**Background**

Showrooms, banks and exhibition halls want a full-size humanoid robot that walks up to guests, greets them, points things out and hands over small items. They buy it from dealers, who keep few spares and repair it with ordinary workshop tools. The maker is a small robotics firm with its own machine shop.

**Goals**

- Stand 1,690 mm tall and weigh 69 kg.
- Have 40 driven axes in all, shared between legs, arms, five-fingered hands and head.
- Walk on level floors at 1 m/s, and stand on one leg with its full payload.
- Hold 2 kg in each hand with the arm stretched out level, and reach at least 600 mm from the shoulder.
- Run for 3 hours at a mean draw of 230 W on a 48 V supply. Staff change the battery within five minutes, without taking off a cover.
- Stop at a touch on the robot and also by radio. One stuck contact must not defeat the stop.

**Constraints**

- It passes a door with 800 mm of clear width, arms down.
- It works indoors at 10 to 35 °C. Showroom dust must stay out of the gears, and no loose cable may show from the front.
- Dealers lift it by two M8 eye bolts to DIN 580.
- The volume is 300 a year, at a works cost of at most 45,000 euros.
- The maker's milling machines have three axes. Forming tools must open in a straight line, without slides. Two people assemble each robot.

# The design

**What one leg has to hold**

Forty axes divide into six for each leg, seven for each arm, six for each hand and two for the neck.

Standing on one leg sets the hips. I allow 17.5 kg for each leg and 34 kg for the rest, with 4 kg of payload. The hip roll axis lies 112 mm from the middle, and the free leg hangs about 240 mm from it. The hip must hold (38 × 0.112 + 17.5 × 0.24) × 9.81 = 83 N m without a rest.

In a stance bent by 12°, the knee stands 355 × sin 12° = 74 mm ahead of the hip. About 68 kg above it asks 68 × 9.81 × 0.074 = 49 N m. Walking asks more, by estimate some 106 N m at the peak.

An outstretched arm holds its payload 574 mm from the shoulder, which is 11 N m. With the arm's own weight I estimate 22 N m.

**Twenty-two joints from five motors**

Legs and arms need 22 rotary drives. Sizing each for itself would spread 300 robots a year over too many parts, and dealers would have to stock them all. I use seven housings round five frameless motors. Bearings, shafts, drivers and covers are shared wherever they fit.

Strain-wave gears would be shorter, but 22 sets weigh heavily on a 45,000 euro robot. I choose planetary sets. Two stages of 4.5:1 give the large motor only 1.65 × 20.25 = 33 N m before losses, too little for the knee. So there are three stages, and four in the smallest drive. With 90 % efficiency, or 87 % over four stages:

- Hip pitch and knee: 1.65 × 60.75 × 0.9 = 90 N m rated, 270 at the peak.
- Hip roll: 1.95 × 54.4 × 0.9 = 95 N m. The hip yaw motor would give 47, so roll has the same laminations in a stack of 36 mm, not 18.
- Shoulder pitch: 0.97 × 52 × 0.9 = 45 N m.
- Shoulder roll, arm twist and each ankle motor: 0.47 × 64 × 0.9 = 27 N m.
- Elbow and forearm twist: 0.26 × 121 × 0.87 = 27 N m.

A crossed roller bearing carries each output, because the next link loads it with a tilt. Housings are turned from 7075 tube, with bores for bearing, ring gear and stator. Hip and small output flanges are steel. A hollow shaft passes the cables.

**Keeping the knee light**

A drive in the knee would be simplest. Its motor, gears and output bearing alone weigh 1.8 kg, and 355 mm below the hip they add 1.8 × 0.355² = 0.23 kg m² to every swing of the leg. It would also make a knee 138 mm across the flange. I put the drive on the hip's pitch axis and work the knee through a 50 mm crank and a link.

At a 12° bend the crank stands 32° from the link, so full torque puts 270 / (0.05 × sin 32°) = 10.2 kN into it. The link is laser-cut S355, 7.94 mm thick. At an even 15 mm width it would buckle at about 10 kN. It swells to 27 mm in the middle, which brings that to some 17 kN. Full torque holds from 12° to 128°. Outside that range the driver limits the force. About 130 N m remain at −5° and 170 N m at 140°.

**Two motors share the ankle**

Drives in series would need one of more than 50 N m for each axis, down at the foot. Instead two 27 N m drives sit crosswise in the calf, with 50 mm cranks and rods to the heel. Together they pitch the foot with 54 N m. Against each other they roll it: 2 × 540 N × 47.5 mm = 51 N m. Standing at the plate's front edge asks 73 × 9.81 × 0.142 = 102 N m, and the peak is 158.

The price is shared travel. Pitch narrows to about ±19° at 28° of roll, and the controller keeps to that.

**Arms and hands**

Upper arm and forearm are 240 mm each. With wrist and hand, the fingertip lies 662 mm from the shoulder. Two linear servos tilt each wrist on a small cross, which keeps the forearm slim.

A hanging arm can strike the thigh: with the palm when it is rolled in to 3°, or with the thumb when the upper arm is twisted inward by 33° or the forearm by 52°. Fixed limits on single joints would cost travel that a raised arm needs. So the controller works out from all the joint angles how near hand and thigh are, and halts the arm before they touch. If it is the thigh that comes nearer, the controller swings the arm outward.

Each finger has one servo, and a link bends its tip with the knuckle. A quarter of the payload at a straight fingertip asks 4.9 N × 78 mm = 0.38 N m of the 0.4 rated.

Palms and fingers have pockets, slots and pin bores in several directions, which no straight-opening tool can form. They are sintered in PA12, which needs no tool.

**Frame and skin**

Behind a steel front sheet, the torso is a box of 8 mm 6061 plates. That thickness takes M4 threads in its edges with 2 mm of metal on each side. Dowels place the main plates, and three-axis milling reaches every face. Pelvis, hip yokes, shoulder plates and shoulder yokes carry whole limbs through thin sections, so they are 42CrMo4.

The visible covers are mostly PC-ABS mouldings of 2.5 mm, and 3 mm on the torso. Torso and limbs are split into front and back halves, so that armholes and vents lie on the parting and need no slides. Most screws enter from behind.

**Power, cables and the stop**

A 700 Wh pack slides into the back on four rails, and four screws hold it. One 48 V pair and one CAN pair run from driver to driver inside each limb. Where a joint turns ±170°, a coil of two turns behind the drive shares the twist.

Two switches in series feed the drives. Each is held on through its own contact in the stop button and its own in the radio receiver, so one stuck contact leaves the other switch free to open. By radio the arms stop at once, and the legs have 1 s to crouch.

I leave out brakes to save mass and cost. Without power the robot sinks, so it must hang on the hoist or be supported for service and for a battery change. A stand must come with each robot, which settles there before the pack runs empty. If the supply fails suddenly, the robot can fall on a guest. A way to slow that fall, such as shorting the motor windings, has to be worked out before release.

**Order of building**

The drives are built and run in on the bench. Pelvis and legs follow from the hip down, and each leg gets its cables before its covers. Then come torso frame, arms, electronics, head and covers, and the battery last. A dealer changes a whole drive by its mounting and output screws; a cable through its shaft needs one plug taken off and refitted. Bonded gears come out only with heat.

**Check against the brief**

- Height 1,690 mm: met, in the 12° stance.
- Mass 69 kg: missed. Legs 39.0, arms 13.4, torso 17.7, battery 5.2 and head 1.7 make 77 kg. Only lighter drives and frames would save 8 kg. Will the buyer accept 77, or 79 with the larger pack that three hours need?
- 40 axes: met.
- Walking at 1 m/s: to be tested.
- One-leg stance: to be tested. With the arms down, the hip needs (42 × 0.112 + 19.5 × 0.24) × 9.81 = 92 N m of its rated 95 at 77 kg, and 94 with the larger pack. With so little in hand, the rated torque of each hip roll drive is measured on the bench, when it is run in. One loaded arm stretched out away from the standing leg adds about 22 N m, which the drive can hold only briefly. The controller allows that for 10 s, and then puts the free foot down. Heat and balance are to be tested.
- 2 kg a hand: met by calculation at the shoulder, with 22 of 27 N m, but not shown for the fingers. At their tips they have only 4 % in hand, and that if all four share the load evenly. How they share it, and how far out it may lie, has to be worked out. Grip, heat and gear life are to be tested. At peak torque the last sun gears of shoulder pitch, elbow and forearm twist are the hardest worked.
- Reach 600 mm: met, 662 mm.
- 3 hours at 230 W: missed. The nominal capacity gives 700 / 230 = 3.04 h, with no reserve for losses or ageing. With 5 % lost, even a new pack lasts only 2.9 h. One of 936 Wh, aged to 80 %, would still give 936 × 0.8 × 0.95 / 230 = 3.09 h. At some 0.7 kg per 100 Wh, it would weigh 1.7 kg more. How its cells, fuse and protection fit the bay has to be worked out.
- Battery change in five minutes: to be tested. No cover comes off, as the pack has its own opening in the back. Supply isn't bridged, so the computers restart.
- Stop: missed. Two channels are provided, and are to be tested. But if the receiver's one instant contact sticks, the arms stop 1 s late, with the legs. The button cuts the legs at once, and the robot can fall. A safety relay, tripped by two instant contacts in the button or two in the receiver, must stop the arms at once and cut the legs 1 s later, each through two switches in series that have a relay contact apiece. The relay's place in the torso, its leads and the added switches on the power board have to be worked out. A faulty leg then runs 1 s longer, and whether the crouch ends without a fall is to be tested.
- 800 mm door: met, about 680 mm with the arms 11.5° out to clear the thighs.
- 10 to 35 °C: to be tested in the closed drives.
- Dust: not shown. Outputs are sealed, but the rear covers have openings for plugs and at the hollow shaft, and from there a gap of some 0.5 mm round the cable tube leads to the gears. All these openings need seals, which are then to be tested.
- No loose cable in front: missed at the neck, where the head's two cables can be seen through the open fork, and at the wrists, where the hand's cable shows once the forearm is twisted. Elastic sleeves must hide both, and the neck's must end above the collar, where the torso draws in air. How they are held, and how they fold as head and hand tilt, has to be worked out; their drag on the servos is to be tested.
- Eye bolts: met, with two M8 threads in 20 mm bosses on the roof plate. DIN 580 allows each bolt 140 kg straight up and 95 kg at 45°, and each bears about 40 kg.
- 300 a year: to be tested in production. Shared drives and simple tools serve it.
- 45,000 euros: not costed. Parts and labour must be priced before release. Planetary gears, shared drives and the lack of brakes serve it.
- Three-axis milling and tools without slides: met by layout.
- Assembly by two people: to be tested.

Balance is a further weak spot. With upright shins the centre of mass lies, by estimate, only 17 mm inside the heels, and 15 with the larger pack. The controller leans the robot forward by 3° at the ankles, which brings it some 840 × sin 3° = 44 mm further in. The high gear ratios also pass more of each footfall into the teeth. How hard that shock loads the legs' sun gears is still to be calculated, before release.

The model that follows doesn't have the larger pack, the safety relay, the seals in the rear covers, a way to slow a fall, the stand or the sleeves at neck and wrists yet. Its release waits for all of them, for the costing and the sun gears' shock load, and for the buyer's answer on the mass.

design.py (build123d, millimetres) builds the pieces and their assembly, and ends with product, the parts list, where each made piece names the folder of its shop programs. Its other words: bodies: what moves as one, the first standing still; joins: how the copies of a body hold; joints: a tree, each at 0 in the pose drawn; stops: copies that meet at the end of a range; loops: pins that close a linkage; couples: gears, screws, belts and cables; order: each copy with the way it comes from, and how far; show: about six seconds of the product at work; yearly: how many are made in a year; spec: the ratings, loads, sizes and flows of such a product; drives: what moves each axis; tools: tool points with their payload; balances: it walks, flies, swims or balances; harnesses: wires and cables with their ends, holds and runs, cut to length. Part 1 of 5:

FILE: design.py
"""Full-size service humanoid: 1690 mm, 69 kg, 40 driven axes. +x is its left, -y is forward."""

import math
from bisect import bisect
from collections import defaultdict, namedtuple
from contextlib import contextmanager
from functools import cache
from itertools import accumulate
from types import SimpleNamespace as Sizes

from build123d import *


# ---------------------------------------------------------------- skeleton
HEIGHT = 1690
NECK_Y, NECK_PITCH_Z = 5, 1520
SHOULDER_X, SHOULDER_Z = 200, 1335
UPPER_ARM, FOREARM, WRIST_DROP = 240, 240, 8
HIP_X, HIP_YAW_Y, HIP_ROLL_Z = 112, 10, 935
LEG_X, THIGH, SHIN = 133, 355, 384
ANKLE_Z, ANKLE_DROP = 72, 16  # the roll axis lies this far under the pitch axis
STANCE = 12  # hip and knee are bent by this angle
HIP_Z = ANKLE_Z + SHIN + THIGH * math.cos(math.radians(STANCE))
LEFT, RIGHT = 1, -1
FRONT, BACK = -1, 1

# ---------------------------------------------------------------- skin
# Rows: height, x from, x to, front, back, fullness (2 is an ellipse)
WALL, SEAM, BUTT, DRAFT = 2.5, 0.4, 0.1, 1.5  # SEAM and BUTT: half the gap between covers on the frame, and between halves that are screwed together
TORSO_ROWS = [(878, -44, 44, -42, 112, 3, 0.6), (915, -60, 60, -68, 130, 3, 0.6), (965, -92, 92, -84, 136, 3, 0.55), (1010, -116, 116, -89, 134, 3, 0.5),
              (1070, -118, 118, -92, 130, 3, 0.5), (1120, -119, 119, -94, 130, 3, 0.49), (1165, -127, 127, -96, 132, 3, 0.46), (1230, -132, 132, -99, 134, 3, 0.44),
              (1290, -134, 134, -101, 134, 3, 0.43), (1340, -134, 134, -95, 126, 3, 0.44), (1386, -132, 132, -77, 104, 3, 0.46), (1406, -106, 106, -57, 88, 3, 0.5),
              (1430, -56, 56, -28, 62, 3, 0.5)]
THIGH_ROWS = [(-352, -41, 41, -54, 30, 3.6), (-325, -43, 43, -61, 36, 3.4), (-290, -45, 47, -65, 42, 3.2), (-215, -52, 57, -69, 50, 3), (-140, -61, 71, -74, 62, 3),
              (-85, -72, 84, -75, 74, 3.6), (-40, -79, 91, -76, 78, 4.8), (0, -80, 93, -78, 78, 5.8), (30, -80, 92, -73, 73, 5.6), (55, -78, 89, -56, 56, 4.8),
              (70, -72, 77, -36, 36, 4), (78, -60, 58, -14, 14, 3)]
THIGH_PARTING = (-2, 0.25, 0)
SHIN_ROWS = [(-346, -25, 25, -28, 28, 4), (-310, -35, 34, -38, 35, 4.6), (-270, -43, 43, -47, 42, 5), (-235, -45, 45, -50.5, 44, 5.2), (-165, -45, 45, -51, 49, 5.2),
             (-125, -45, 45, -52, 49, 5.2), (-85, -43, 43, -53, 44, 3.8), (-50, -40, 40, -54, 36, 3), (-10, -31, 31, -57, 30, 2.7), (20, -25, 25, -59, 30, 2.8),
             (48, -20, 20, -50, 30, 3)]
SHIN_PARTING = (6, 0, 0)
SHOULDER_ROWS = [(-126, -44, 44, -44, 44, 2.2), (-90, -45, 45, -48, 48, 2.4), (-45, -53, 53, -54, 54, 2.6), (0, -57, 57, -59, 59, 2.8), (24, -52, 52, -57, 57, 2.8),
                 (42, -39, 39, -49, 49, 2.8), (53, -21, 21, -36, 36, 2.8), (57, -8, 8, -20, 20, 2.6)]
UPPER_ARM_ROWS = [(-210, -49, 49, -42, 43, 3.3), (-185, -48.5, 48.5, -42, 43, 3.1), (-155, -45, 45, -43, 44, 2.6), (-118, -44, 44, -44, 44, 2.2)]
CUFF_ROWS = [(-82, -38, 38, -38, 38, 2), (-62, -45, 45, -40, 40, 2.5), (-36, -48, 48, -42, 42, 2.8)]
FOREARM_ROWS = [(-230, -31, 31, -28, 31, 3.4), (-200, -33, 33, -31, 33, 3.2), (-150, -37, 37, -36, 36, 2.6), (-115, -39, 39, -39, 39, 2.1), (-74, -39, 39, -39, 39, 2)]
HAND_ROWS = [(-104, -11, 13, -39, 39, 5), (-84, -16, 19, -40, 40, 5), (-55, -18, 21, -39, 39, 4.6), (-32, -17, 20, -35, 35, 4), (-16, -15, 17, -28, 30, 3.4)]
# The head's rows run from the back to the face: -y, x from, x to, chin, crown, fullness.
HEAD_ROWS = [(-95, -3, 3, 1590, 1598, 2), (-93.5, -15, 15, 1571, 1611, 2), (-90, -28, 28, 1552, 1628, 2.1), (-78, -47, 47, 1524, 1653, 2.3),
             (-50, -66, 66, 1495, 1678, 2.5), (0, -75, 75, 1480, HEIGHT, 2.8),
             (55, -68, 68, 1483, 1681, 3.1), (84, -55, 55, 1487, 1662, 3.5), (96, -40, 40, 1500, 1642, 3.6), (99.5, -24, 24, 1530, 1618, 3.2), (101, -5, 5, 1572, 1599, 2.4)]
COLLAR_ROWS = [(1385, -84, 84, -73, 92, 4), (1394, -80, 80, -65, 86, 4), (1404, -72, 72, -54, 78, 4), (1416, -56, 56, -38, 64, 4)]
HEAD_WIDEST, COLLAR_PORTS = 1595, [(-24, -52), (24, -52)]
# The shoe's rows run from the sole up: height, x from, x to, toe, heel, fullness.
SHOE_ROWS = [(2, -55, 55, -153, 85, 3), (22, -53, 53, -145, 83, 3), (34, -49, 49, -123, 81, 2.9), (46, -43, 43, -86, 78, 2.9), (57, -34, 34, -58, 73, 3)]

# ---------------------------------------------------------------- fits and screws
SLIP, PRESS, BOND = 0.04, 0.03, 0.08  # play, interference and glue gap on a diameter
PILOT, WIDE_PILOT = 0.12, 0.16  # play of a module in the bore of its link
LEAD = 0.4  # lead-in chamfer
PITCH = {2: 0.4, 2.5: 0.45, 3: 0.5, 4: 0.7, 5: 0.8, 6: 1, 8: 1.25}
CLEAR = {2: 2.4, 2.5: 2.9, 3: 3.4, 4: 4.5, 5: 5.5, 6: 6.6, 8: 9}  # ISO 273, medium
CAP_HEAD = {2: 3.8, 2.5: 4.5, 3: 5.5, 4: 7, 5: 8.5, 6: 10, 8: 13}  # ISO 4762
KEY = {2: 1.5, 2.5: 2, 3: 2.5, 4: 3, 5: 4, 6: 5, 8: 6}
SUNK_HEAD = 2.24  # ISO 10642: head over thread
DOWEL_FIT, DOWEL_BOND = 0.02, 0.03  # a reamed hole is so much under a pressed pin or over a sliding one, and over a bonded one
POTTED = 0.2  # a drilled hole is so much over a dowel that is set in retaining compound
THRUST_WASHER, END_PLAY = 0.95, 0.3  # at knee and ankle a hub turns between two washers, with this play in all
WASHER_ROOM = THRUST_WASHER + END_PLAY / 2

# ---------------------------------------------------------------- joint modules
# z is the axis and the output looks along +z. z = 0 is the face that is bolted to the link; a flanged housing stands "sunk" past it.
# Bearings, seals, motor rings and tubes: bore, outside, width. Bolts: thread, count, circle.
Bolts = namedtuple("Bolts", "m count circle")


class Module(Sizes):
    """A size of joint module, and the stations along its axis. It shares driver, encoders and cover with its core, and the motor unless it has a stator of its own."""

    def __init__(self, core=None, **sizes):
        super().__init__(**{**(vars(core) if core else {}), **sizes})
        self.core = core.core if core else self
        self.wound = self if "stator" in sizes else core.wound  # whose motor it has
        self.stout = self.stator[1] > self.core.stator[1]  # such a stator goes in from the front, and its end turns lie inside the rib
        self.plate_rim = THIN_RIM if self.stout else PLATE_RIM
        self.face = self.plate + 1  # the output's face, clear of the link that holds the housing
        self.collar, self.lock = self.sunk - 0.3, self.sunk - self.seal[2]
        self.gears = self.lock - self.bearing[2]
        self.tube_seat = self.gears + self.core.bearing[2]
        self.wall = self.gears - self.gear_length
        self.rib = self.wall - RIB
        self.motor = (self.wall - self.plate_rim if self.stout else self.rib) - COIL_GAPS[0] - self.turns
        self.disc = self.wall - 2 * self.rotor_bearing[2] - 3 - self.spread
        self.rotor_seat = self.motor - (self.stator[2] + self.rotor[2]) / 2
        self.board = self.motor - self.stator[2] - self.turns - COIL_GAPS[1]
        self.encoder = self.board + 5.4
        self.rear = self.board - BOARD
        self.back = self.rear - self.cover
        self.gear_d, self.thread, self.board_d = (self.core if self.sunk else self).bearing[1], self.bearing[1] + 2, self.core.stator[1] + 4
        self.rim = self.keys.circle - self.keys.m - 1.8  # the bearing plate's seat, and the bore behind it
        self.throat = self.stator[0] if self.stout else min(self.rim - 4, self.stator[1] - 6)
        self.magnet = (self.rotor[0] - 4, self.rotor[0] + 2, round(self.rotor_seat - 1 - self.board - RING_GAPS[0], 1))
        self.tube_magnet = (self.tube[1], self.tube[1] + 6, 3)
        self.ears = Bolts(2, 3, self.board_d + 3)
        self.clamp = Bolts(3, 12, self.nose[0] - 8)  # the lock ring's screws on a flanged housing


# ring: the ring gear's pitch circle. keys: its dowels into the housing. drive: the last carrier's pins into the output flange; web: that carrier's thickness.
# stator: its iron; turns: how far the winding stands out at each end, with COIL_GAPS to the rib and to the board.
# rows: each stage's share of the gears' width. spread: how much further apart the rotor's bearings stand under a long rotor.
BOARD, LOCK_PITCH, FIN_GAP, FIN_PITCH, FLAT_COVER, PLUG_ROOM = 1.6, 0.75, 3, 4.5, 7.5, 11
UPRIGHT_COVER, COVER_FLOOR = 5, 1.5  # sockets that stand upright pass through a flatter cover
RIB, PLATE_RIM, THIN_RIM, COIL_GAPS, CLAMP_GAP, EAR_R, EAR_START = 3, 2, 1.5, (0.5, 1.9), 0.1, 2.5, 15
# The encoders' rings lie far enough apart that each chip reads its own: the rotor's ring has as many poles as the motor, the output's has two.
POLES, RING_GAPS, RING_SPIGOT = 20, (2.4, 1.5), (1.5, 0.8)  # the rotor's and the output's ring stand so far off the board; wall and height of the rotor ring's spigot
DRIVER_PAD = (33, 8, -15)  # a thermal pad lies between the small driver's transistors and its cover: length, width, and y of its middle
PLANETS, CARRIER_SCREW, DRIVE_PIN, GROMMET = 5, 12, 6, 5
THREE_ROWS, FOUR_ROWS, ROW_START, ROW_GAP = (0.16, 0.24, 0.6), (0.14, 0.14, 0.2, 0.52), 0.5, 1.25
SMALL = Module(name="Small", d=66, flange=66, sunk=0, plate=5, nose=(51, 3), bearing=(40, 51, 5), seal=(42, 48, 4), gear_length=20, rows=FOUR_ROWS, ring=40, web=4, stator=(37, 50, 12), turns=2.5,
               rotor=(30, 36, 12), rotor_bearing=(15, 24, 5), spread=0, tube=(8, 10), mount=Bolts(3, 6, 59.5), out=Bolts(4, 6, 33), carrier=Bolts(2.5, 3, 17.5), drive=Bolts(5, 3, 30),
               keys=Bolts(2.5, 12, 45.5), lid=Bolts(3, 3, 59.5), pilot=(25, 2), pin=3, tap=8, cover=FLAT_COVER, sockets=33)
MEDIUM = Module(name="Medium", d=88, flange=88, sunk=0, plate=8, nose=(66, 4), bearing=(50, 66, 8), seal=(55, 62, 4), gear_length=20, rows=THREE_ROWS, ring=54, web=5, stator=(55, 72, 18), turns=3,
                rotor=(40, 54, 18), rotor_bearing=(20, 32, 7), spread=0, tube=(11, 13), mount=Bolts(4, 8, 78), out=Bolts(4, 8, 45), carrier=Bolts(4, 3, 24), drive=Bolts(5, 4, 40),
                keys=Bolts(3, 12, 60.5), lid=Bolts(3, 3, 82), pilot=(35, 3), pin=5, tap=11, cover=UPRIGHT_COVER, sockets=24)
LARGE = Module(name="Large", d=112, flange=138, sunk=8, plate=8, nose=(112, 0.5), spigot=1.2, bearing=(80, 96, 8), seal=(85, 92, 4), gear_length=20, rows=THREE_ROWS, ring=84, web=5, stator=(74, 96, 18), turns=3,
               rotor=(40, 73, 18), rotor_bearing=(20, 32, 7), spread=0, tube=(11, 13), mount=Bolts(5, 8, 125), out=Bolts(6, 8, 70), carrier=Bolts(5, 3, 36), drive=Bolts(6, 4, 66),
               keys=Bolts(3, 16, 90.5), lid=Bolts(3, 3, 106), pilot=(50, 3), pin=6, tap=9, cover=FLAT_COVER, sockets=50)
# These two carry a whole limb or a crank, and its force as a tilt: each has the next larger output bearing.
# At an ankle's peak the rod's 1.6 kN loads the RA5008 with 3.3 kN of its static 7.2.
ARM = Module(SMALL, name="Arm", d=80, flange=80, nose=MEDIUM.nose, bearing=MEDIUM.bearing, seal=MEDIUM.seal, ring=54, mount=Bolts(3, 8, 74), out=Bolts(4, 8, 42),
             carrier=Bolts(4, 3, 22), drive=MEDIUM.drive, keys=Bolts(3, 8, 60.5), pilot=(32, 2), gear_length=17, rows=THREE_ROWS, stator=(40, 53, 16.5), rotor=(30, 39, 16.5))
HIP = Module(MEDIUM, name="Hip", d=100, flange=100, nose=(80, 4), bearing=(50, 80, 13), seal=(60, 68, 4), ring=60, mount=Bolts(4, 8, 91), out=Bolts(5, 6, 51),
             keys=Bolts(3, 16, 67), pin=6, tap=10.5)
ROLL = Module(HIP, name="Hip roll", gear_length=26, stator=(55, 72, 36), rotor=(40, 54, 36), spread=9, keys=Bolts(4, 16, 68))  # wider gears and a longer motor, for standing on one leg
# The knee link's 10.2 kN acts 22 mm off this bearing: 15.5 kN of its static 27.7. It has seals of its own, so "seal" is only the gap round the flange.
KNEE = Module(LARGE, name="Knee", nose=(114, 0.5), spigot=0, bearing=(70, 100, 13), seal=(78, 90, 2.5), out=Bolts(6, 8, 59), carrier=Bolts(5, 3, 32), drive=Bolts(6, 4, 58), pilot=(44, 3))
BUS = ["+48V", "GND", "CANH", "CANL"]  # the pins of every drive socket
LOW_BUS = ["+12V", *BUS[1:]]

# ---------------------------------------------------------------- legs
ROLL_MOUNT_Y, YAW_MOUNT = 91, -30  # the roll module's face; the yaw module's, under the roll axis
BRACKET_BACK, BRACKET_HALF, CHEEK_FROM = 12, 50, 40
YOKE_TOP, YOKE_HALF, YOKE_NECK, YOKE_ROOT = 7, 30, (-29, 45), 3  # the neck from front to back, and the fillet at its root
PITCH_AT = (-4, -HIP_YAW_Y, HIP_Z - HIP_ROLL_Z)  # the pitch module's face on the hip yoke
THIGH_PLATE, THIGH_GAP, KNEE_CHEEK = 7, 9, 29  # the last two are half widths
KNEE_MOUNT, KNEE_CRANK, KNEE_PHASE, CRANK_THICK, CRANK_PIN, LINK_THICK = 17, 50, 20, 7, 12, 7.94
LINK_EYE, LINK_NECK, LINK_BELLY = 12, 15, 27  # the eyes' radius, and the link's width at its ends and in its middle
KNEE_PIN = (-KNEE_CRANK * math.sin(math.radians(KNEE_PHASE)), KNEE_CRANK * math.cos(math.radians(KNEE_PHASE)))
SPINE_BOLTS = [(12, -84), (36, -84), (12, -150), (36, -150), (12, -215), (12, -275)]
SPINE_PINS = [(24, -118), (24, -182)]
KNEE_CAP_BOLTS = [(-20, 14), (16, 12)]
THIGH_POSTS = [(0, -104), (0, -164)]
ANKLE_MOTORS, ANKLE_MOUNT, ANKLE_CRANK, ANKLE_CRANK_THICK = (-139, -239), 25, 50, 8  # the upper one drives the inner rod
ROD_X, ROD_D, ROD_START, ROD_THREAD = 47.5, 11.112, 22, (8, 20)  # 7/16 inch bar
SHIN_HALF, FORK_HALF, BARREL, LUG_GAP = 16, 26, 44, 22  # LUG_GAP: half the room between the ankle block's lugs
KNEE_GAP, CROSS_HALF, CROSS_END = SHIN_HALF + WASHER_ROOM, SHIN_HALF - WASHER_ROOM, LUG_GAP - WASHER_ROOM
SOLE, FOOT_PLATE, JOURNAL_FLAT = 6, 9.53, 0.8
FOOT_BOLTS, SHOE_BOLTS = [(x, y) for x in (-8, 8) for y in (-42, 52)], [(-24, -100), (24, -100), (-32, 20), (32, 20)]
RodEnd = namedtuple("RodEnd", "bore ball neck length eye width")
ANKLE_BALL, WRIST_BALL = RodEnd(8, 19, 10.4, 17, 26, 6), RodEnd(3, 10, 4.6, 11, 13, 2.8)

# ---------------------------------------------------------------- arms
SHOULDER_MOUNT, ARM_MOUNT, ARM_PLATE, ARM_FOOT, ARM_ROOT = 116, 25, 7, 9, 2.3
YOKE_FLANGE, YOKE_WEB = 8, (13.5, -46)  # the web's front, and its end
UPPER_TWIST, LOWER_TWIST = -143, -120  # the twist modules' faces, under shoulder and elbow
UPPER_SOLE, LOWER_SOLE = UPPER_TWIST - ARM.rear + UPRIGHT_COVER, LOWER_TWIST - SMALL.rear + UPRIGHT_COVER  # and their backs
ARM_SEAM, CUFF_SEAM, SLOT_HALF = -122, -78, 31
DRUM_R, ELBOW_R, RING_R = 53, 37, 52
POD_HALF, POD_TOP, POD_RIM, POD_LEDGE, POD_POST, RING_BOLTS = 21, -104, 23, -186, (22, 5, LOWER_TWIST - 9.5), Bolts(3, 4, 92)
DRUM_BOLTS, ELBOW_BOLTS, ELBOW_CAP_BOLTS, CUFF_BOLTS = [(32, 32), (32, -32)], [(-13, 51), (13, 51)], [(-27, 0), (27, 0)], [(-35.5, -13), (-35.5, 13)]
SHOULDER_POSTS, UPPER_ARM_POSTS, FOREARM_POSTS = [(-13, -36), (13, -36)], [(0, -179), (0, -193)], [(0, -166), (0, -198)]
WRIST_TOP, WRIST_EAR = (32, -5, -143), (24, 13, WRIST_DROP)  # the wrist drives' balls, on the forearm and on the hand
WRIST_BOARD, WRIST_BOARD_BOLTS = (-186, 42, 56), [(-16, -23), (16, -23)]  # height of its middle, width, length
WRIST_LUG, INSULATOR = 14, 0.79
WRIST_SOCKETS = {"J1": (0, 19), "J2": (4, -15), "J3": (-14, 6), "J4": (14, 6)}

# ---------------------------------------------------------------- hands
PALM_TOP, KNUCKLE_Z, FINGER_PITCH, FINGER_WIDE, PROXIMAL, DISTAL = -16, -96, 19, 15, 42, 36
FINGER_YS = [(k - 1.5) * FINGER_PITCH for k in range(4)]
CURL, LEVER_ANGLE, DRIVE_X, COUPLER, DRIVE_LINK, LINK_SHEET = 85, 42, 6, 5.5, 8, 1.52
DRIVE_SIDE, DRIVE_FROM, DRIVE_TO = 11, 16, 50  # a finger drive's case, above its knuckle
THUMB_AT, THUMB_DROOP, THUMB_BASE, THUMB_TIP = (-10, -FINGER_PITCH, -33), 20, 57, 44
HAND_SOCKETS = {"J1": (0, 17), "J2": (0, 25.5)}
HAND_BOARD_X, HAND_BOLTS, YOKE_BOLTS = 12, [(0, -52), (0, -74)], [(0, -4), (0, 8)]

# ---------------------------------------------------------------- torso and head
PLATE, FLOOR_Z, DECK_Z, ROOF_Z = 8, 1016, 1276, 1380  # the undersides
SIDE_X, KEEL_X, FRAME_FRONT, FRAME_BACK, BULKHEAD_Y = 80, 24, -40, 91, 18
SHEET, TORSO_WALL, CLIP_HIGH = 3.04, 3, 3.2
DOCK_SPOTS, COLLAR_SPOTS, RESISTOR_AT = [(-19, 35), (19, 35)], [(-49, NECK_Y), (49, NECK_Y)], (50, -22)
SIDE_BOLTS, KEEL_BOLTS, SHOULDER_BOLTS = (-30, 2, 36, 68), (-30, 10, 55), (-29, 29)
FRAME_DOWEL, SIDE_DOWELS, KEEL_DOWELS, SHOULDER_DOWELS = 4, (-14, 52), (915, 1006), (-20, 20)
HOIST_SPOTS, HOIST_R, HOIST_HIGH = [(-105, 13), (105, 13)], 10, 20  # for M8 eye bolts, DIN 580
FRONT_BOLTS, BULKHEAD_BOLTS, PELVIS_BOLTS = (1045, 1150, 1255), (1060, 1150, 1240), (925, 960, 995)
CHEST_POSTS, ABDOMEN_POSTS = [(x, z) for x in (-98, 98) for z in (1140, 1266)], [(x, z) for x in (-97, 97) for z in (1036, 1076)]
BACK_POSTS, LUMBAR_POSTS = [(x, z) for x in (-84, 84) for z in (1160, 1262)], [(x, z) for x in (-84, 84) for z in (1045, 1105)]
VENT_Z, VENT, VENT_POSTS, FAN_Y, FAN_DEEP = 1196, (26, 46), [(0, -35), (0, 35)], 0, 28
BATTERY = (-72, 72, 1030, 1262)
POWER_BOARD, POWER_BOLTS = (1090, 144, 112), [(x, y) for x in (-66, 66) for y in (-50, 0, 50)]
POWER_SPACER, POWER_PAD = 5, (80, 48, -14)  # a thermal pad lies between the board's switches and the bulkhead: length, width, and its middle on the board
POWER_SOCKETS = {"battery": (44, 44), "left leg": (26, -44), "right leg": (-26, -44), "left arm": (50, 18), "right arm": (-50, 18), "perception": (14, 18), "motion": (-48, 42),
                 "left fan": (54, -8), "right fan": (-54, -8), "stop": (8, 46), "neck yaw": (-24, 30), "neck pitch": (-24, 46), "inertial": (-56, -24), "brake": (56, -24),
                 "button": (62, 32)}
POWER_REFS = {name: f"J{k}" for k, name in enumerate(POWER_SOCKETS, 1)}
CAN_LINES = {"left leg": "LL", "right leg": "RL", "left arm": "LA", "right arm": "RA", "neck": "N"}
BUTTON_AT, BUTTON_D, BUTTON_DEEP, BUTTON_TRAVEL = (0, 118, 1342), 16, 22, 4  # the stop button's seat in the back
NECK_BASE, NECK_POST, NECK_BAR, EAR, EAR_RIM = 1412, 29, (1458, 1465), (56, 64), 11
SERVO, HORN, SERVO_BOLTS = (33.5, 58.5, 44), Bolts(2.5, 4, 17), [(x, y) for x in (-13.5, 13.5) for y in (20, 40)]


# ================================================================ sculpted bodies
def section(z, x0, x1, y0, y1, n, flat, parting, slope):
    """The outline at height z. Front and back half lean in from the parting by slope, the draft."""
    x, half, edges = (x0 + x1) / 2, (x1 - x0) / 2, []
    if flat:
        quarter = [(1, 0), (1, 0.2), (1, 0.42), (0.9, 0.6), (flat + 0.14, 0.91), (flat, 1), (flat - 0.2, 1)]
    else:
        full = 0.5 ** (1 / n) - 0.5 ** 0.5
        quarter = [(1, 0), (1, 0.27 + 1.2 * full), (0.78 + 1.3 * full, 0.78 + 1.3 * full), (0.27 + 1.2 * full, 1)]
    for far in (y0, y1):
        lean, poles = min(slope * abs(far - parting(x, z)), 0.5 * half), []
        for u, v in quarter + [(-u, v) for u, v in quarter[::-1]]:
            mid = parting(x1 if u > 0 else x0, z)
            poles.append((x + (half - lean * v) * u, mid + (far - mid) * v, z))
        spans = list(range(len(poles) - 2)) if flat else [0, 1, 2, 2, 3, 4]
        edges.append(Edge.make_bspline(poles, [0] * 3 + spans + spans[-1:] * 3, 3))
    return Wire(edges)


def even(rows):
    """Rows at even steps, on curves that pass through the given ones and never overshoot them."""
    rows = [(*r, 0)[:7] for r in rows]
    steps = [math.hypot(b[0] - a[0], 1.5 * max(abs(v - u) for u, v in zip(a[1:5], b[1:5]))) for a, b in zip(rows, rows[1:])]
    rates = [[(v - u) / h for u, v in zip(a, b)] for a, b, h in zip(rows, rows[1:], steps)]
    slopes = [rates[0], *([2 * p * q / (p + q) if p * q > 0 else 0 for p, q in zip(a, b)] for a, b in zip(rates, rates[1:])), rates[-1]]
    out, count = [], len(rows) * 3 // 2 + 1
    for i in range(count):
        s, k = i * sum(steps) / (count - 1), 0
        while k < len(steps) - 1 and s > steps[k]:
            s, k = s - steps[k], k + 1
        t, h = s / steps[k], steps[k]
        out.append([(1 + 2 * t) * (1 - t) ** 2 * a + t * (1 - t) ** 2 * h * p + t * t * (3 - 2 * t) * b + t * t * (t - 1) * h * q
                    for a, b, p, q in zip(rows[k], rows[k + 1], slopes[k], slopes[k + 1])])
    return out


def body(rows, wall=0, parting=(0, 0, 0), draft=DRAFT, shut=False, at=Plane.XY):
    """A smooth solid through the rows, or with a wall the room inside it, which is open at both ends, or shut where the solid narrows.
    The parting is the plane y = a + b x + c z."""
    rows, wires = even(rows), []
    for k, row in enumerate(rows):
        a, b = rows[max(k - 1, 0)], rows[min(k + 1, len(rows) - 1)]
        slopes = [(b[i] - a[i]) / (b[0] - a[0]) for i in range(1, 5)]
        steep = [min(math.hypot(1, s), 4) for s in slopes]
        z, inward = row[0] + bool(wall) * 0.3 * ((k == len(rows) - 1) - (k == 0)), [wall * s for s in steep]
        if shut:
            mean = sum(map(abs, slopes)) / 4
            sink = wall * (1 if k in (0, len(rows) - 1) else mean / math.hypot(1, mean))
            z, inward = row[0] + math.copysign(sink, slopes[1]), [max(wall * math.hypot(1, s) - sink * abs(s), 0) for s in slopes]
        sides = [row[i + 1] + inward[i] * (-1) ** i for i in range(4)]
        wires.append(at * section(z, *sides, *row[5:], lambda x, z: parting[0] + parting[1] * x + parting[2] * z, math.tan(math.radians(draft)) * max(steep[:2])))
    return Solid.make_loft(wires)


# ================================================================ features that many pieces share
X, Y, Z = Vector(1, 0, 0), Vector(0, 1, 0), Vector(0, 0, 1)
UP = (Align.CENTER, Align.CENTER, Align.MIN)


def polar(r, angle):
    return r * math.cos(math.radians(angle)), r * math.sin(math.radians(angle))


def circle_of(bolts, start=None):
    """The places on a bolt circle; they straddle the x axis unless a start angle is given."""
    return [polar(bolts.circle / 2, (180 / bolts.count if start is None else start) + 360 * k / bolts.count) for k in range(bolts.count)]


def facing(at, way, x=None):
    """A place whose z axis looks along way."""
    way = Vector(way)
    return Location(Plane(at, x or (Y if abs(way.normalized().X) > 0.9 else X), way))


def half_section(outside, inside=(), lead=LEAD):
    """The half section of a turned piece, its outer corners chamfered. Both lists run z, diameter, z, diameter, ..., z from the top down."""
    def stairs(steps):
        return [(steps[k] / 2, z) for k in range(1, len(steps), 2) for z in (steps[k - 1], steps[k + 1])]

    corners = [Vector(p) for p in stairs(outside) + stairs(inside or (outside[0], 0, outside[-1]))[::-1]]
    points = []
    for a, b, c in zip(corners[-1:] + corners, corners, corners[1:] + corners[:1]):
        size = min(lead, (a - b).length * 0.4, (c - b).length * 0.4)
        outer = lead and b.X > 0 and (b - a).cross(c - b).Z < 0
        points += [b + (a - b).normalized() * size, b + (c - b).normalized() * size] if outer else [b]
    return Plane.XZ * Face(Wire.make_polygon(points))


def turned(outside, inside=(), lead=LEAD):
    with BuildPart() as piece:
        revolve(half_section(outside, inside, lead), Axis.Z)
    return piece.part


def ring(bore, outside, width, lead=0):
    return turned((width, outside, 0), (width, bore, 0), lead)


@cache
def cutter(*points):
    """The room that a hole takes: (diameter, depth) from its mouth down."""
    outline = [(0, 0), *((d / 2, -depth) for d, depth in points), (0, -points[-1][1])]
    return Solid.revolve(Plane.XZ * Face(Wire.make_polygon(outline)), 360, Axis.Z)


def plain(d, depth):
    return cutter((d, 0), (d, depth))


def seat(d, depth):
    """A bore with a lead-in."""
    return cutter((d + 2 * LEAD, 0), (d, LEAD), (d, depth))


def reamed(d, depth):
    """A blind dowel hole, with the drill deeper than the reamer."""
    return cutter((d + 2 * LEAD, 0), (d, LEAD), (d, depth), (round(d - 0.2, 1), depth), (round(d - 0.2, 1), depth + 0.6))


def tapped(m, depth):
    """A blind thread, with the tap drill two pitches deeper."""
    return cutter((m, 0), (m, depth), (m - PITCH[m], depth), (m - PITCH[m], depth + 2 * PITCH[m]))


def counterbored(m, depth, head=None):
    head = head or m + 0.2
    return cutter((CAP_HEAD[m] + 0.6, 0), (CAP_HEAD[m] + 0.6, head), (CLEAR[m], head), (CLEAR[m], depth))


def countersunk(m, depth):
    return cutter((SUNK_HEAD * m, 0), (CLEAR[m], (SUNK_HEAD * m - CLEAR[m]) / 2), (CLEAR[m], depth))


def holes(tool, place, spots=((0, 0),)):
    return [place * Pos(*spot) * tool for spot in spots]


def mount_holes(m, place, start=None):
    """In the link that holds a module at place: the pilot bore and the housing's screws."""
    bore = m.nose[0] + (WIDE_PILOT if m.sunk else PILOT)
    return [place * Rot(180, 0, 0) * seat(bore, m.plate), *holes(counterbored(m.mount.m, m.plate), place * Pos(0, 0, m.plate), circle_of(m.mount, start))]


def output_holes(m, place, thick, sunk=False, way=None):
    """In the link that a module at place turns: the pilot bore, the dowel's hole and the output's screws. Over a web, way is the size and depth of the cable's hole."""
    under, over = place * Pos(0, 0, m.face) * Rot(180, 0, 0), place * Pos(0, 0, m.face + thick)
    screw = countersunk(m.out.m, thick) if sunk else plain(CLEAR[m.out.m], thick)
    return [under * seat(m.pilot[0], m.pilot[1] + 0.5), under * plain(*way or (m.tube[1] + 8, thick)), *holes(screw, over, circle_of(m.out)),
            under * Pos(m.out.circle / 2, 0) * (reamed(m.pin + DOWEL_FIT, 4.5) if way else seat(m.pin + DOWEL_FIT, thick))]


def rounded(*corners):
    """A face through corners (u, v) or (u, v, radius)."""
    with BuildSketch() as outline:
        Polygon(*[c[:2] for c in (corners if area(corners) > 0 else corners[::-1])], align=None)
        for u, v, *radius in corners:
            if radius:
                fillet(outline.vertices().sort_by_distance((u, v))[0], radius[0])
    return outline.sketch.face()


def blended(*faces, r=10):
    """Outlines joined, with a radius for the cutter in each inside corner."""
    with BuildSketch() as outline:
        add(faces)
        edges = outline.sketch.face().outer_wire().order_edges()
        sense = area([tuple(edge @ t) for edge in edges for t in (0, 0.3, 0.7)])
        inside = [outline.vertices().sort_by_distance(b @ 0)[0] for a, b in zip([edges[-1], *edges], edges) if math.copysign(1, sense) * (a % 1).cross(b % 0).Z < -0.05]
        if inside:
            fillet(inside, r)
    return outline.sketch.face()


def area(corners):
    return sum(a[0] * b[1] - a[1] * b[0] for a, b in zip(corners, [*corners[1:], corners[0]])) / 2


def disc(r, u=0, v=0):
    return Pos(u, v) * Face(Wire.make_circle(r))


def lozenge(a, b):
    """Two circles (u, v, r) and the tangents between them."""
    angle, open_by = math.degrees(math.atan2(b[1] - a[1], b[0] - a[0])), math.degrees(math.acos((a[2] - b[2]) / math.dist(a[:2], b[:2])))
    on = lambda c, turn: Vector(c[:2]) + Vector(polar(c[2], angle + turn))
    return Face(Wire([Edge.make_three_point_arc(on(b, -open_by), on(b, 0), on(b, open_by)), Edge.make_line(on(b, open_by), on(a, open_by)),
                      Edge.make_three_point_arc(on(a, open_by), on(a, 180), on(a, -open_by)), Edge.make_line(on(a, -open_by), on(b, -open_by))]))


def oblong(u0, u1, v0, v1, r=0):
    return rounded(*[(u, v, r) if r else (u, v) for u, v in ((u0, v0), (u1, v0), (u1, v1), (u0, v1))])


def cove(u, v, du, dv):
    """The fillet in an inside corner at u, v; du and dv are its radius, with the signs of the open side."""
    return oblong(*sorted((u, u + du)), *sorted((v, v + dv))) - disc(abs(du), u + du, v + dv)


def along_x(face, x0, x1):
    """An outline in y and z, extruded."""
    return Solid.extrude(Plane.YZ.offset(x0) * face.face(), X * (x1 - x0))


def along_y(face, y0, y1):
    """An outline in x and z, extruded."""
    return Solid.extrude(Plane.XZ.offset(-y0) * face.face(), Y * (y1 - y0))


def along_z(face, z0, z1):
    """An outline in x and y, extruded."""
    return Solid.extrude(Pos(0, 0, z0) * face.face(), Z * (z1 - z0))


def mirrored(part):
    with BuildPart() as piece:
        add(part.mirror(Plane.YZ))
    return piece.part


# ================================================================ standard parts
def screw(kind, m, length):
    with BuildPart() as piece:
        if kind == "ISO10642":
            top = 0
            add(cutter((SUNK_HEAD * m, 0), (m, (SUNK_HEAD - 1) * m / 2), (m, length)))
        elif kind == "TAPPING":
            top = 0.8 * m
            add(Pos(0, 0, top) * cutter((1.3 * m, 0), (1.9 * m, top / 2), (1.9 * m, top), (m, top), (m, top + length - 0.8 * m), (0.2 * m, top + length)))
        else:
            top = m
            add(Pos(0, 0, top) * cutter((CAP_HEAD[m], 0), (CAP_HEAD[m], top), (m, top), (m, top + length)))
        with BuildSketch(Plane.XY.offset(top)):
            if kind == "TAPPING":
                Rectangle(m, 0.25 * m)
                Rectangle(0.25 * m, m)
            else:
                RegularPolygon(KEY[m] / 2 * (0.8 if kind == "ISO10642" else 1), 6, major_radius=False)
        extrude(amount=-0.5 * m, mode=Mode.SUBTRACT)
    return piece.part


def dowel(d, length):
    return turned((length, d, 0), lead=0.1 * min(d, 5))


def ground_shaft(d, length, flat):
    with BuildPart() as piece:
        revolve(half_section((length, d, 0)), Axis.Z)
        if flat:
            add(along_y(oblong(d / 2 - JOURNAL_FLAT, d, length / 2 - 3, length / 2 + 3), -d, d), mode=Mode.SUBTRACT)
    return piece.part


def set_screw(m, length):
    with BuildPart() as piece:
        add(cutter((m, 0), (m, length - 0.6), (m - 1.2, length)))
        with BuildSketch():
            RegularPolygon(m / 4, 6, major_radius=False)
        extrude(amount=-3, mode=Mode.SUBTRACT)
    return piece.part


def gap_pad(long, wide, y, gap):
    """Drawn as squeezed into its gap, with no dents for the board's parts"""
    with BuildPart() as piece:
        with BuildSketch():
            with Locations((0, y)):
                Rectangle(long, wide)
        extrude(amount=gap)
    return piece.part


def bearing_ring(sizes, outer):
    bore, outside, width = sizes
    return ring(bore + 0.45 * (outside - bore), outside, width) if outer else ring(bore, bore + 0.32 * (outside - bore), width)


# ================================================================ mouldings
# A moulding is its outer body, kept within a prism, less the room inside. The cavity's steel forms what is "over", the core's what is "under".
Moulding = namedtuple("Moulding", "outside room keep pull gate under over", defaults=((), ()))
FAR, CORE_PIN = 260, 26


def slope(length, angle=DRAFT):
    return length * math.tan(math.radians(angle))


def moulded(shape):
    with BuildPart() as piece:
        add(shape.outside & shape.keep)
        for tool in filter(None, (*shape.under, shape.room, *shape.over)):
            add(tool, mode=Mode.SUBTRACT)
    return piece.part


def other_hand(shape):
    flip = lambda v: Vector(-v.X, v.Y, v.Z)
    return Moulding(*(s and s.mirror(Plane.YZ) for s in shape[:3]), flip(shape.pull), flip(shape.gate), *([s.mirror(Plane.YZ) for s in tools] for tools in shape[5:]))


def drafted(corners, plane, depth, angle=DRAFT):
    """A rounded polygon that widens from a plane over depth; a negative angle narrows it."""
    by, wider = math.copysign(1, area(corners)) * slope(abs(depth), angle), []
    for a, b, c in zip([corners[-1], *corners], corners, [*corners[1:], corners[0]]):
        n, m = ((Vector(q[:2]) - Vector(p[:2])).normalized().cross(Z) for p, q in ((a, b), (b, c)))
        corner = Vector(b[:2]) + (n + m) * (by / (1 + n.dot(m)))
        wider.append((corner.X, corner.Y, *b[2:]))
    return Solid.make_loft([(plane * rounded(*corners)).outer_wire(), (plane.offset(depth) * rounded(*wider)).outer_wire()], ruled=True)


def corners_of(u0, u1, v0, v1, r):
    return [(u0, v0, r), (u1, v0, r), (u1, v1, r), (u0, v1, r)]


def window(corners, side, depth, angle=DRAFT):
    """An opening in x and z, from a depth before the parting out through the cover on that side."""
    return drafted(corners, Plane.XZ.offset(-side * depth), -side * (170 - depth), angle)


def boss(at, pull, room, d=5.8):
    """A boss for a 2.9 tapping screw, from its face toward the wall, and cored down to it where a pin of that length will stand."""
    reach = min([(point - Vector(at)).dot(pull) for point, _ in room.find_intersection_points(Axis(at, pull)) if (point - Vector(at)).dot(pull) > 0] + [FAR])
    deep = math.floor(reach) if 10 < reach < CORE_PIN else 10
    return facing(at, -pull) * (cutter((d, 0), (d + 2 * slope(90, 0.55), 90)) - cutter((2.4, 0), (2.4 - 2 * slope(deep, 0.55), deep)))


def well(at, pull, d=10):
    """A post that stands on a face at "at", and the pocket in it for the screw."""
    place = facing(at, -pull)
    return place * cutter((d, 0), (d + 2 * slope(140, 0.7), 140)), place * Pos(0, 0, 1) * cutter((3.3, 0), (3.4, 1 + WALL), (6.6, 1 + WALL), (6.6 + 2 * slope(170, 0.7), 170))


@cache
def skin(rows, wall, parting):
    return body(rows, wall, parting)


def kept(side, z0, z1, rim, parting, seam):
    """What lies on one side of the parting between two heights. rim: corners (depth, z, radius) where the edge leaves the parting, from below."""
    rim = [*[(seam, z0)] * (not rim or rim[0][1] > z0), *rim, *[(seam, z1)] * (not rim or rim[-1][1] < z1)]
    outline = rounded(*[(parting[0] + side * depth, *rest) for depth, *rest in ((FAR, z0 - slope(FAR, 0.7)), *rim, (FAR, z1 + slope(FAR, 0.7)))])
    across = Vector(1, parting[1], 0) * FAR
    return Solid.extrude(Pos(-across) * (Plane.YZ * outline), across * 2)


def half_shell(rows, side, z0, z1, rim=(), bosses=(), wells=(), under=(), over=(), parting=(0, 0, 0), wall=WALL, shape=skin, webs=(), seam=BUTT, **size):
    """The front or back half of a sculpted cover. bosses and wells: the points of their faces. A well may stand out past the parting."""
    pull, posts = Y * side, [well(at, Y * side, **size) for at in wells]
    outside, room, keep = shape(tuple(rows), 0, parting), shape(tuple(rows), wall, parting), kept(side, z0, z1, rim, parting, seam)
    room = room.cut(*(boss(at, pull, room, **size) for at in bosses), *(post for post, _ in posts), *webs)
    if stilts := [post & along_y(disc(20, x, z), y, parting[0] + side) for (x, y, z), (post, _) in zip(wells, posts) if side * (y - parting[0] - parting[1] * x) < -1]:
        outside, keep = outside.fuse(*stilts), keep.fuse(*stilts)
    return Moulding(outside, room, keep, pull, Vector(1, parting[1], 0).normalized(), under, [*over, *(pocket for _, pocket in posts)])


def cup(outside, room, rim, pull, gate, bosses=(), wells=(), under=(), over=(), **size):
    """A cover that is pulled along its axis; rim is a point of its parting plane."""
    posts = [well(at, pull) for at in wells]
    inside = [*(boss(at, pull, room, **size) for at in bosses), *(post for post, _ in posts)]
    return Moulding(outside, room.cut(*inside) if room and inside else room, facing(rim, pull) * along_z(oblong(-FAR, FAR, -FAR, FAR), 0, FAR), pull, gate, under, [*over, *(p for _, p in posts)])


def inlay(outside, room, outline):
    """The stretch of a cover's left flank that lies within an outline in y and z."""
    return Moulding(outside, room, along_x(outline, 40, FAR), X, Z)


def on_stilts(outside, room, rim, pull, gate, wells, over=()):
    """A shallow cover whose posts stand out past its rim."""
    shape = cup(outside, room, rim, pull, gate, wells=wells, over=over)
    posts = [well(at, pull)[0] & facing(rim, pull) * along_z(disc(FAR), -FAR, 1) for at in wells]
    return shape._replace(outside=outside.fuse(*posts), keep=shape.keep.fuse(*posts))


def spun(*corners):
    """Corners (r, z, radius) from the axis round to the axis, revolved about z."""
    return Solid.revolve(Plane.XZ * rounded((0, corners[0][1]), *corners, (0, corners[-1][1])), 360, Axis.Z)


def crowned(face, height, edge, angle=DRAFT):
    """A drafted block on a face, its top edge rounded."""
    with BuildPart() as block:
        extrude(face, height, taper=angle)
        fillet(block.faces().sort_by(Axis((0, 0, 0), face.normal_at()))[-1].edges(), edge)
    return block.part


def on_y(spots, y):
    return [(x, y, z) for x, z in spots]


def on_x(spots, x):
    return [(x, y, z) for y, z in spots]


def bores(tool, points, way):
    """A hole at each point, its mouth toward way."""
    return [facing(point, way) * tool for point in points]


# ================================================================ joint modules
def rear_bolts(m):
    """Where a bracket or a cap is screwed to the back of a module."""
    return circle_of(SMALL.mount, 0) if m.core is SMALL else circle_of(m.lid, 90)[m.core is LARGE:]


def board_ears(m, more=0):
    """The outlines of the ears by which the driver is screwed into the housing, as seen from the back."""
    return [lozenge((0.8 * x, 0.8 * y, EAR_R + more), (x, y, EAR_R + more)) for x, y in circle_of(m.ears, EAR_START)]


def housing(m):
    """The bore centres the ring gear, which is bonded there and dowelled onto the rib; the lock ring clamps it through the output bearing. Behind the rib lies the room for the winding's end turns."""
    first, step = -12 if m.core is SMALL else -14, m.wall - 8.5
    end = m.rear + 12 if m.d == m.core.d else step + 3
    fins = [first - FIN_PITCH * k for k in range(int((first - end + FIN_PITCH - FIN_GAP) / FIN_PITCH))]
    if m.sunk:
        top = m.lock + m.spigot - CLAMP_GAP
        outside, mouth = (top, m.nose[0], 0, m.flange, -m.plate, m.d, m.rear), (top, m.bearing[1], m.gears - 0.5) if m is KNEE else (top,)
    else:
        outside, mouth = (0, m.d, m.rear) if m is m.core else (0, m.d, step, m.core.d, m.rear), (0, m.thread, m.lock - 1.6)
    motor_room = (m.stator[1], m.motor - m.stator[2], m.core.stator[1]) if m.stout else (m.throat, m.rib, m.stator[1] - 1.6, m.motor, m.stator[1])
    with BuildPart() as piece:
        revolve(half_section(outside, (*mouth, m.gear_d, m.wall, m.rim, m.wall - m.plate_rim, *motor_room, m.board, m.board_d, m.rear)), Axis.Z)
        with BuildSketch(Plane.XZ):
            with Locations(*[(m.d / 2, z) for z in fins]):  # cooling grooves
                Rectangle(7, FIN_GAP, align=(Align.CENTER, Align.MAX))
            if not m.sunk:
                with Locations((m.thread / 2 + 0.2, m.lock)):  # the thread's relief
                    Rectangle(2, 1.6, align=(Align.MAX, Align.MAX))
        revolve(axis=Axis.Z, mode=Mode.SUBTRACT)
        add(holes(plain(m.mount.m, m.plate) if m.sunk else tapped(m.mount.m, 2.5 * m.mount.m), Pos(), circle_of(m.mount)), mode=Mode.SUBTRACT)
        if m.sunk:
            add(holes(tapped(m.clamp.m, 8), Pos(0, 0, top), circle_of(m.clamp)), mode=Mode.SUBTRACT)
        add(holes(plain(m.keys.m + POTTED, RIB + 0.5 if m in (ARM, ROLL) else RIB), Pos(0, 0, m.wall), circle_of(m.keys)), mode=Mode.SUBTRACT)
        rear = Pos(0, 0, m.rear) * Rot(0, 180, 0)
        add(holes(tapped(m.lid.m, 7.5), rear, circle_of(m.lid, -90) + rear_bolts(m)), mode=Mode.SUBTRACT)
        add([rear * along_z(pocket, -BOARD, 0) for pocket in board_ears(m, 0.5)], mode=Mode.SUBTRACT)
        add(holes(tapped(m.ears.m, 5.5), rear * Pos(0, 0, -BOARD), circle_of(m.ears, EAR_START)), mode=Mode.SUBTRACT)
    return piece.part


def lock_ring(m):
    """Screws into the housing, clamps the output bearing and carries the lip seal; its nose is the housing's pilot."""
    top = m.nose[1]
    with BuildPart() as piece:
        revolve(half_section((top, m.nose[0], m.collar, m.thread, m.lock), (top, m.seal[1], m.lock)), Axis.Z)
        with BuildSketch(Plane.XY.offset(0.6)):  # four notches for a castle socket
            Rectangle(m.d, 4)
            Rectangle(4, m.d)
        extrude(amount=top, mode=Mode.SUBTRACT)
    return piece.part

def bolted_lock_ring(m):
    """On a flanged housing: twelve screws at 1.5 N m press it onto the output bearing with some 16 kN."""
    top, d = m.sunk + m.nose[1], m.nose[0] - 0.2
    with BuildPart() as piece:
        revolve(half_section((top, d, m.lock + m.spigot, m.bearing[1] - SLIP, m.lock) if m.spigot else (top, d, m.lock), (top, m.seal[1], m.lock), 0.3), Axis.Z)
        add(holes(countersunk(m.clamp.m, top - m.lock), Pos(0, 0, top), circle_of(m.clamp)), mode=Mode.SUBTRACT)
    return piece.part


def output_flange(m):
    top, foot = m.face + m.pilot[1], m.gears + 0.2
    with BuildPart() as piece:
        revolve(half_section((top, m.pilot[0] - SLIP, m.face, m.seal[0], m.lock, m.bearing[0] + 0.01, foot), (top, m.tube[0], m.tube_seat, m.tube[1], foot)), Axis.Z)
        add(holes(tapped(m.out.m, m.tap), Pos(0, 0, m.face), circle_of(m.out)), mode=Mode.SUBTRACT)
        add(Pos(m.out.circle / 2, 0, m.face) * reamed(m.pin - DOWEL_FIT, 6.5), mode=Mode.SUBTRACT)
        add(holes(counterbored(m.carrier.m, top - foot, top - m.gears + m.web - CARRIER_SCREW - 0.5), Pos(0, 0, top), circle_of(m.carrier, 60)), mode=Mode.SUBTRACT)
        add(bores(reamed(m.drive.m + DOWEL_FIT, DRIVE_PIN), [(*spot, foot) for spot in circle_of(m.drive)], -Z), mode=Mode.SUBTRACT)
    return piece.part


def bearing_plate(m):
    """Bonded into the rib, under the ring gear's edge. It parts the gears from the motor, and carries both rotor bearings in its hub.
    The rear one comes pressed on the shaft, and slides into its seat with retaining compound; the front one is pressed home last, by both its rings, with the anvil under the shaft."""
    _, outside, width = m.rotor_bearing
    tight, sliding = outside - 0.01, outside + DOWEL_BOND  # M6, F7
    with BuildPart() as piece:
        revolve(half_section((m.wall, m.rim - SLIP, m.wall - m.plate_rim, m.throat - 1, m.rib, outside + 4, m.disc + 1),
                             (m.wall, tight, m.wall - width, outside - 2, m.disc + 1 + width, sliding, m.disc + 1)), Axis.Z)
    return piece.part


def planet_rows(m):
    """From and to of the reducer's rows; the carriers lie between them."""
    widths = [share * (m.gear_length - m.web - ROW_START - ROW_GAP * (len(m.rows) - 1)) for share in m.rows]
    return [(start, start + wide) for start, wide in zip(accumulate(widths, lambda z, wide: z + wide + ROW_GAP, initial=m.wall + ROW_START), widths)]


def sun_top(m):
    return planet_rows(m)[0][1] + 1


def drive_flats(m, start):
    """Beyond the two flats by which the rotor shaft turns the first sun."""
    half = m.rotor_bearing[0] / 2 - 1.3
    return [along_z(oblong(*sorted((side * half, side * 20)), -20, 20), m.wall + start, sun_top(m)) for side in (LEFT, RIGHT)]


def rotor_shaft(m):
    """The magnet rotor is pressed onto its rim, up to the shoulder. The spigot on its back centres the encoder's ring, and the recess in it clears the output's."""
    bore, front, stop = m.rotor_bearing[0], sun_top(m), m.rotor_seat
    end = stop - 1 - RING_SPIGOT[1]
    with BuildPart() as piece:
        revolve(half_section((front, bore - 1 - SLIP, m.wall - 0.2, bore + 0.01, m.disc + 1, bore + 2.5, m.disc, m.rotor[0] + PRESS, stop, m.rotor[0] + 4, stop - 1, m.magnet[0] - SLIP, end),
                             (front, m.tube[1] + 1, m.encoder, m.magnet[0] - 2 * RING_SPIGOT[0], end)), Axis.Z)
        add(drive_flats(m, 0.2), mode=Mode.SUBTRACT)
    return piece.part


def cable_tube(m):
    """Turns with the output: it shields the cables from the rotor, and takes the output's angle to the board."""
    return turned((m.tube_seat, m.tube[1] - BOND, m.rear - 1), (m.tube_seat, m.tube[0], m.rear - 1), 0.3)


def rear_cover(m, upright):
    """Seats on the housing alone, clear of the board and its screws. Sockets that stand upright pass two windows, those that lie flat a notch in the skirt."""
    deep = UPRIGHT_COVER if upright else FLAT_COVER
    low = m.rear - deep
    with BuildPart() as piece:
        revolve(half_section((m.rear, m.d, low), (m.rear, m.board_d + 0.4, m.rear - 0.6, m.board_d - 3, low + COVER_FLOOR, m.tube[1] + 6, low)), Axis.Z)
        back = Pos(0, 0, low) * Rot(0, 180, 0)
        add([back * along_z(pocket, -deep, 2.5 - deep) for pocket in board_ears(m, 0.5)], mode=Mode.SUBTRACT)
        add(holes(counterbored(m.lid.m, deep, deep - 2), back, circle_of(m.lid, -90)), mode=Mode.SUBTRACT)
        with BuildSketch(Plane.XY.offset(low)):  # the screws' pockets open to the rim
            with PolarLocations(m.lid.circle / 2 + 3, m.lid.count, -90):
                SlotCenterToCenter(6, 7)
        extrude(amount=deep - 2, mode=Mode.SUBTRACT)
        add(holes(plain(CLEAR[m.lid.m], deep), back, rear_bolts(m) if upright or m is LARGE else BARREL_BOLTS), mode=Mode.SUBTRACT)
        if upright:
            add([along_z(oblong(*window, 2), low, m.rear) for window in socket_windows(m)], mode=Mode.SUBTRACT)
        else:
            x, y = socket_places(m, False)[1]
            add(along_z(oblong(-x - PLUG_ROOM, x + PLUG_ROOM, 0, m.d), low + COVER_FLOOR, m.rear), mode=Mode.SUBTRACT)
            add(along_z(oblong(-x - PLUG_ROOM, x + PLUG_ROOM, y - 3, m.d, 3), low, m.rear), mode=Mode.SUBTRACT)
    return piece.part


def socket_places(m, upright):
    """The mouths of the driver's inlet and outlet, on the board."""
    x, y = (m.tube[1] + 8, 0) if upright else (m.sockets / 4 - 0.5, math.sqrt((m.board_d / 2) ** 2 - (m.sockets / 2 - 2) ** 2))
    return [(-x, round(y, 1)), (x, round(y, 1))]


def socket_windows(m):
    long = 7.5 if m is SMALL else 12
    return [(x - 5.5, x + 5.5, -long, long) for x, _ in socket_places(m, True)]


def phase_pads(m):
    """Where the stator's three leads meet the board."""
    return [(k * (4.6 if m.core is SMALL else 6), -(m.core.stator[0] + m.core.stator[1]) / 4) for k in (-1, 0, 1)]


def stator(m):
    """Laminations with 18 slots, and the potted end turns of their winding; the three phase ends are soldered into the driver."""
    bore, outside, width = m.stator
    slots, end = 0.7 * (outside - bore), m.motor - width
    with BuildPart() as piece:
        revolve(half_section((m.motor, outside - BOND, end), (m.motor, bore, end), 0), Axis.Z)
        with BuildSketch(Plane.XY.offset(m.motor)):
            with PolarLocations(bore / 2, 18, 10):
                Rectangle(slots - 1, 1.2)
        extrude(amount=-width, mode=Mode.SUBTRACT)
        for top in (m.motor + m.turns, end):
            revolve(half_section((top, bore + slots, top - m.turns), (top, bore + 0.6, top - m.turns)), Axis.Z)
        with Locations(*[(x, y, m.rear - 0.6) for x, y in phase_pads(m)]):
            Cylinder(0.5 if m.core is SMALL else 0.95, end - m.rear, align=UP)
    return piece.part


def ring_gear(m):
    """Its face is the shoulder of the output bearing. Gap-filling retaining compound bonds its rim (1 MPa at the peak torque) and beds its hardened dowels in the rib,
    which could take that torque alone, with 400 N each. Teeth left off"""
    abutment = round((m.bearing[0] + 2 * m.bearing[1]) / 3, 1)
    with BuildPart() as piece:
        revolve(half_section((m.gears, m.gear_d - SLIP, m.wall), (m.gears, abutment, m.gears - m.web, m.ring, m.wall), 0.2), Axis.Z)
        with Locations(*[(x, y, m.rib) for x, y in circle_of(m.keys)]):
            Cylinder(m.keys.m / 2, RIB, align=UP)
    return piece.part


def reducer_output(m, suns):
    """The planets, the carriers and all suns but the first, as one piece with the output's pins. These are bedded in the flange's reamed holes with retaining compound,
    and take the whole torque in shear; the three screws only hold the carrier on. Teeth left off"""
    bore = m.tube[1] + 1
    with BuildPart() as piece:
        revolve(half_section((m.gears, m.bearing[0] + round(0.3 * (m.bearing[1] - m.bearing[0])), m.gears - m.web + 0.2), (m.gears, bore, m.gears - m.web + 0.2), 0), Axis.Z)
        for k, (sun, (start, end)) in enumerate(zip(suns, planet_rows(m))):
            orbit, planet = (m.ring + sun) / 4, (m.ring - sun) / 4
            with Locations((0, 0, start)):
                with PolarLocations(orbit, PLANETS):
                    Cylinder(planet - 0.1, end - start, align=UP)
                    Cylinder(planet / 2, end - start + 0.5, align=UP)
            if k:  # the carrier before, and this row's sun on it
                recess = (start - 0.1, suns[0] + 1) if k == 1 else ()  # clears the first sun
                revolve(half_section((end, sun, start + 0.1, m.ring - 2, start - 1.1), (end, bore, *recess, start - 1.1), 0), Axis.Z)
        with Locations(*[(x, y, m.gears) for x, y in circle_of(m.drive)]):
            Cylinder((m.drive.m + DOWEL_FIT - BOND) / 2, DRIVE_PIN, align=UP)
        add(holes(plain(m.carrier.m, m.web), Pos(0, 0, m.gears), circle_of(m.carrier, 60)), mode=Mode.SUBTRACT)
    return piece.part


def reducer_input(m, sun):
    with BuildPart() as piece:
        revolve(half_section((sun_top(m), sun, m.wall + 0.5, m.rotor_bearing[0] + 1.6, m.wall), lead=0), Axis.Z)
        add(along_z(disc(m.rotor_bearing[0] / 2 - 0.5), m.wall, sun_top(m)) - drive_flats(m, 0.5), mode=Mode.SUBTRACT)
    return piece.part


def driver_board(m):
    with BuildPart() as piece:
        with BuildSketch():
            add(blended(disc(m.board_d / 2 - 0.1), *board_ears(m), r=0.6))
            Circle(m.tube[1] / 2 + 0.5, mode=Mode.SUBTRACT)
            with Locations(*phase_pads(m)):
                Circle(0.55 if m is SMALL else 1, mode=Mode.SUBTRACT)
            with Locations(*circle_of(m.ears, EAR_START)):
                Circle(m.ears.m / 2 + 0.1, mode=Mode.SUBTRACT)
        extrude(amount=BOARD)
    return piece.part


def make_small_housing():
    return housing(SMALL)


def make_small_lock_ring():
    return lock_ring(SMALL)


def make_small_output_flange():
    return output_flange(SMALL)


def make_small_bearing_plate():
    return bearing_plate(SMALL)


def make_small_rotor_shaft():
    return rotor_shaft(SMALL)


def make_small_cable_tube():
    return cable_tube(SMALL)


def make_small_cover():
    return rear_cover(SMALL, upright=False)


def make_small_driver():
    return driver_board(SMALL)


def make_medium_housing():
    return housing(MEDIUM)


def make_medium_lock_ring():
    return lock_ring(MEDIUM)


def make_medium_output_flange():
    return output_flange(MEDIUM)


def make_medium_bearing_plate():
    return bearing_plate(MEDIUM)


def make_medium_rotor_shaft():
    return rotor_shaft(MEDIUM)


def make_medium_cable_tube():
    return cable_tube(MEDIUM)


def make_medium_cover():
    return rear_cover(MEDIUM, upright=True)


def make_medium_driver():
    return driver_board(MEDIUM)


def make_large_housing():
    return housing(LARGE)


def make_large_lock_ring():
    return bolted_lock_ring(LARGE)


def make_large_output_flange():
    return output_flange(LARGE)


def make_large_bearing_plate():
    return bearing_plate(LARGE)


def make_large_cover():
    return rear_cover(LARGE, upright=False)


def make_large_driver():
    return driver_board(LARGE)


def make_knee_housing():
    return housing(KNEE)


def make_knee_lock_ring():
    return bolted_lock_ring(KNEE)


def make_knee_output_flange():
    return output_flange(KNEE)


def make_knee_driver():
    return driver_board(LARGE)


def make_arm_housing():
    return housing(ARM)


def make_arm_output_flange():
    return output_flange(ARM)


def make_arm_bearing_plate():
    return bearing_plate(ARM)


def make_arm_rotor_shaft():
    return rotor_shaft(ARM)


def make_hip_housing():
    return housing(HIP)


def make_hip_lock_ring():
    return lock_ring(HIP)


def make_hip_output_flange():
    return output_flange(HIP)


def make_hip_bearing_plate():
    return bearing_plate(HIP)


def make_hip_roll_housing():
    return housing(ROLL)


def make_hip_roll_bearing_plate():
    return bearing_plate(ROLL)


def make_hip_roll_rotor_shaft():
    return rotor_shaft(ROLL)


def make_hip_roll_cable_tube():
    return cable_tube(ROLL)


def make_shoulder_driver():
    return driver_board(MEDIUM)


def make_forearm_driver():
    return driver_board(SMALL)


def make_twist_cover():
    return rear_cover(SMALL, upright=True)


def make_twist_driver():
    return driver_board(SMALL)


# ================================================================ legs
ROLL_PLACE = facing((0, ROLL_MOUNT_Y - HIP_YAW_Y, 0), -Y, -X)
YAW_PLACE = facing((0, 0, YAW_MOUNT), -Z)
BRACKET_Y = ROLL_MOUNT_Y - HIP_YAW_Y - HIP.face
THIGH_JOINS = [(56, 12, -112), (-48, -14, -125), (42, 8, -222), (-38, -12, -222)]
SHIN_JOINS, SHIN_POSTS, SHIN_GRIP = [(-36, SHIN_PARTING[0], -80)], [(-8, -37, -47), (8, -37, -47), (0, -19, -327)], 9  # the shin cover's bosses stand on pads of the frame
HIP_DISC = (44, 19.5, -22)  # radius, y, z
CALF_POSTS = [(x, 22, sum(ANKLE_MOTORS) / 2) for x in (-10, 10)]
TAIL_Y, SPINE_TOP = 46, -66  # the back and the top of the thigh's spine
BUTTRESS, BUTTRESS_GRIP, BUTTRESS_BOLTS = 16, 9, circle_of(LARGE.out)[6:]
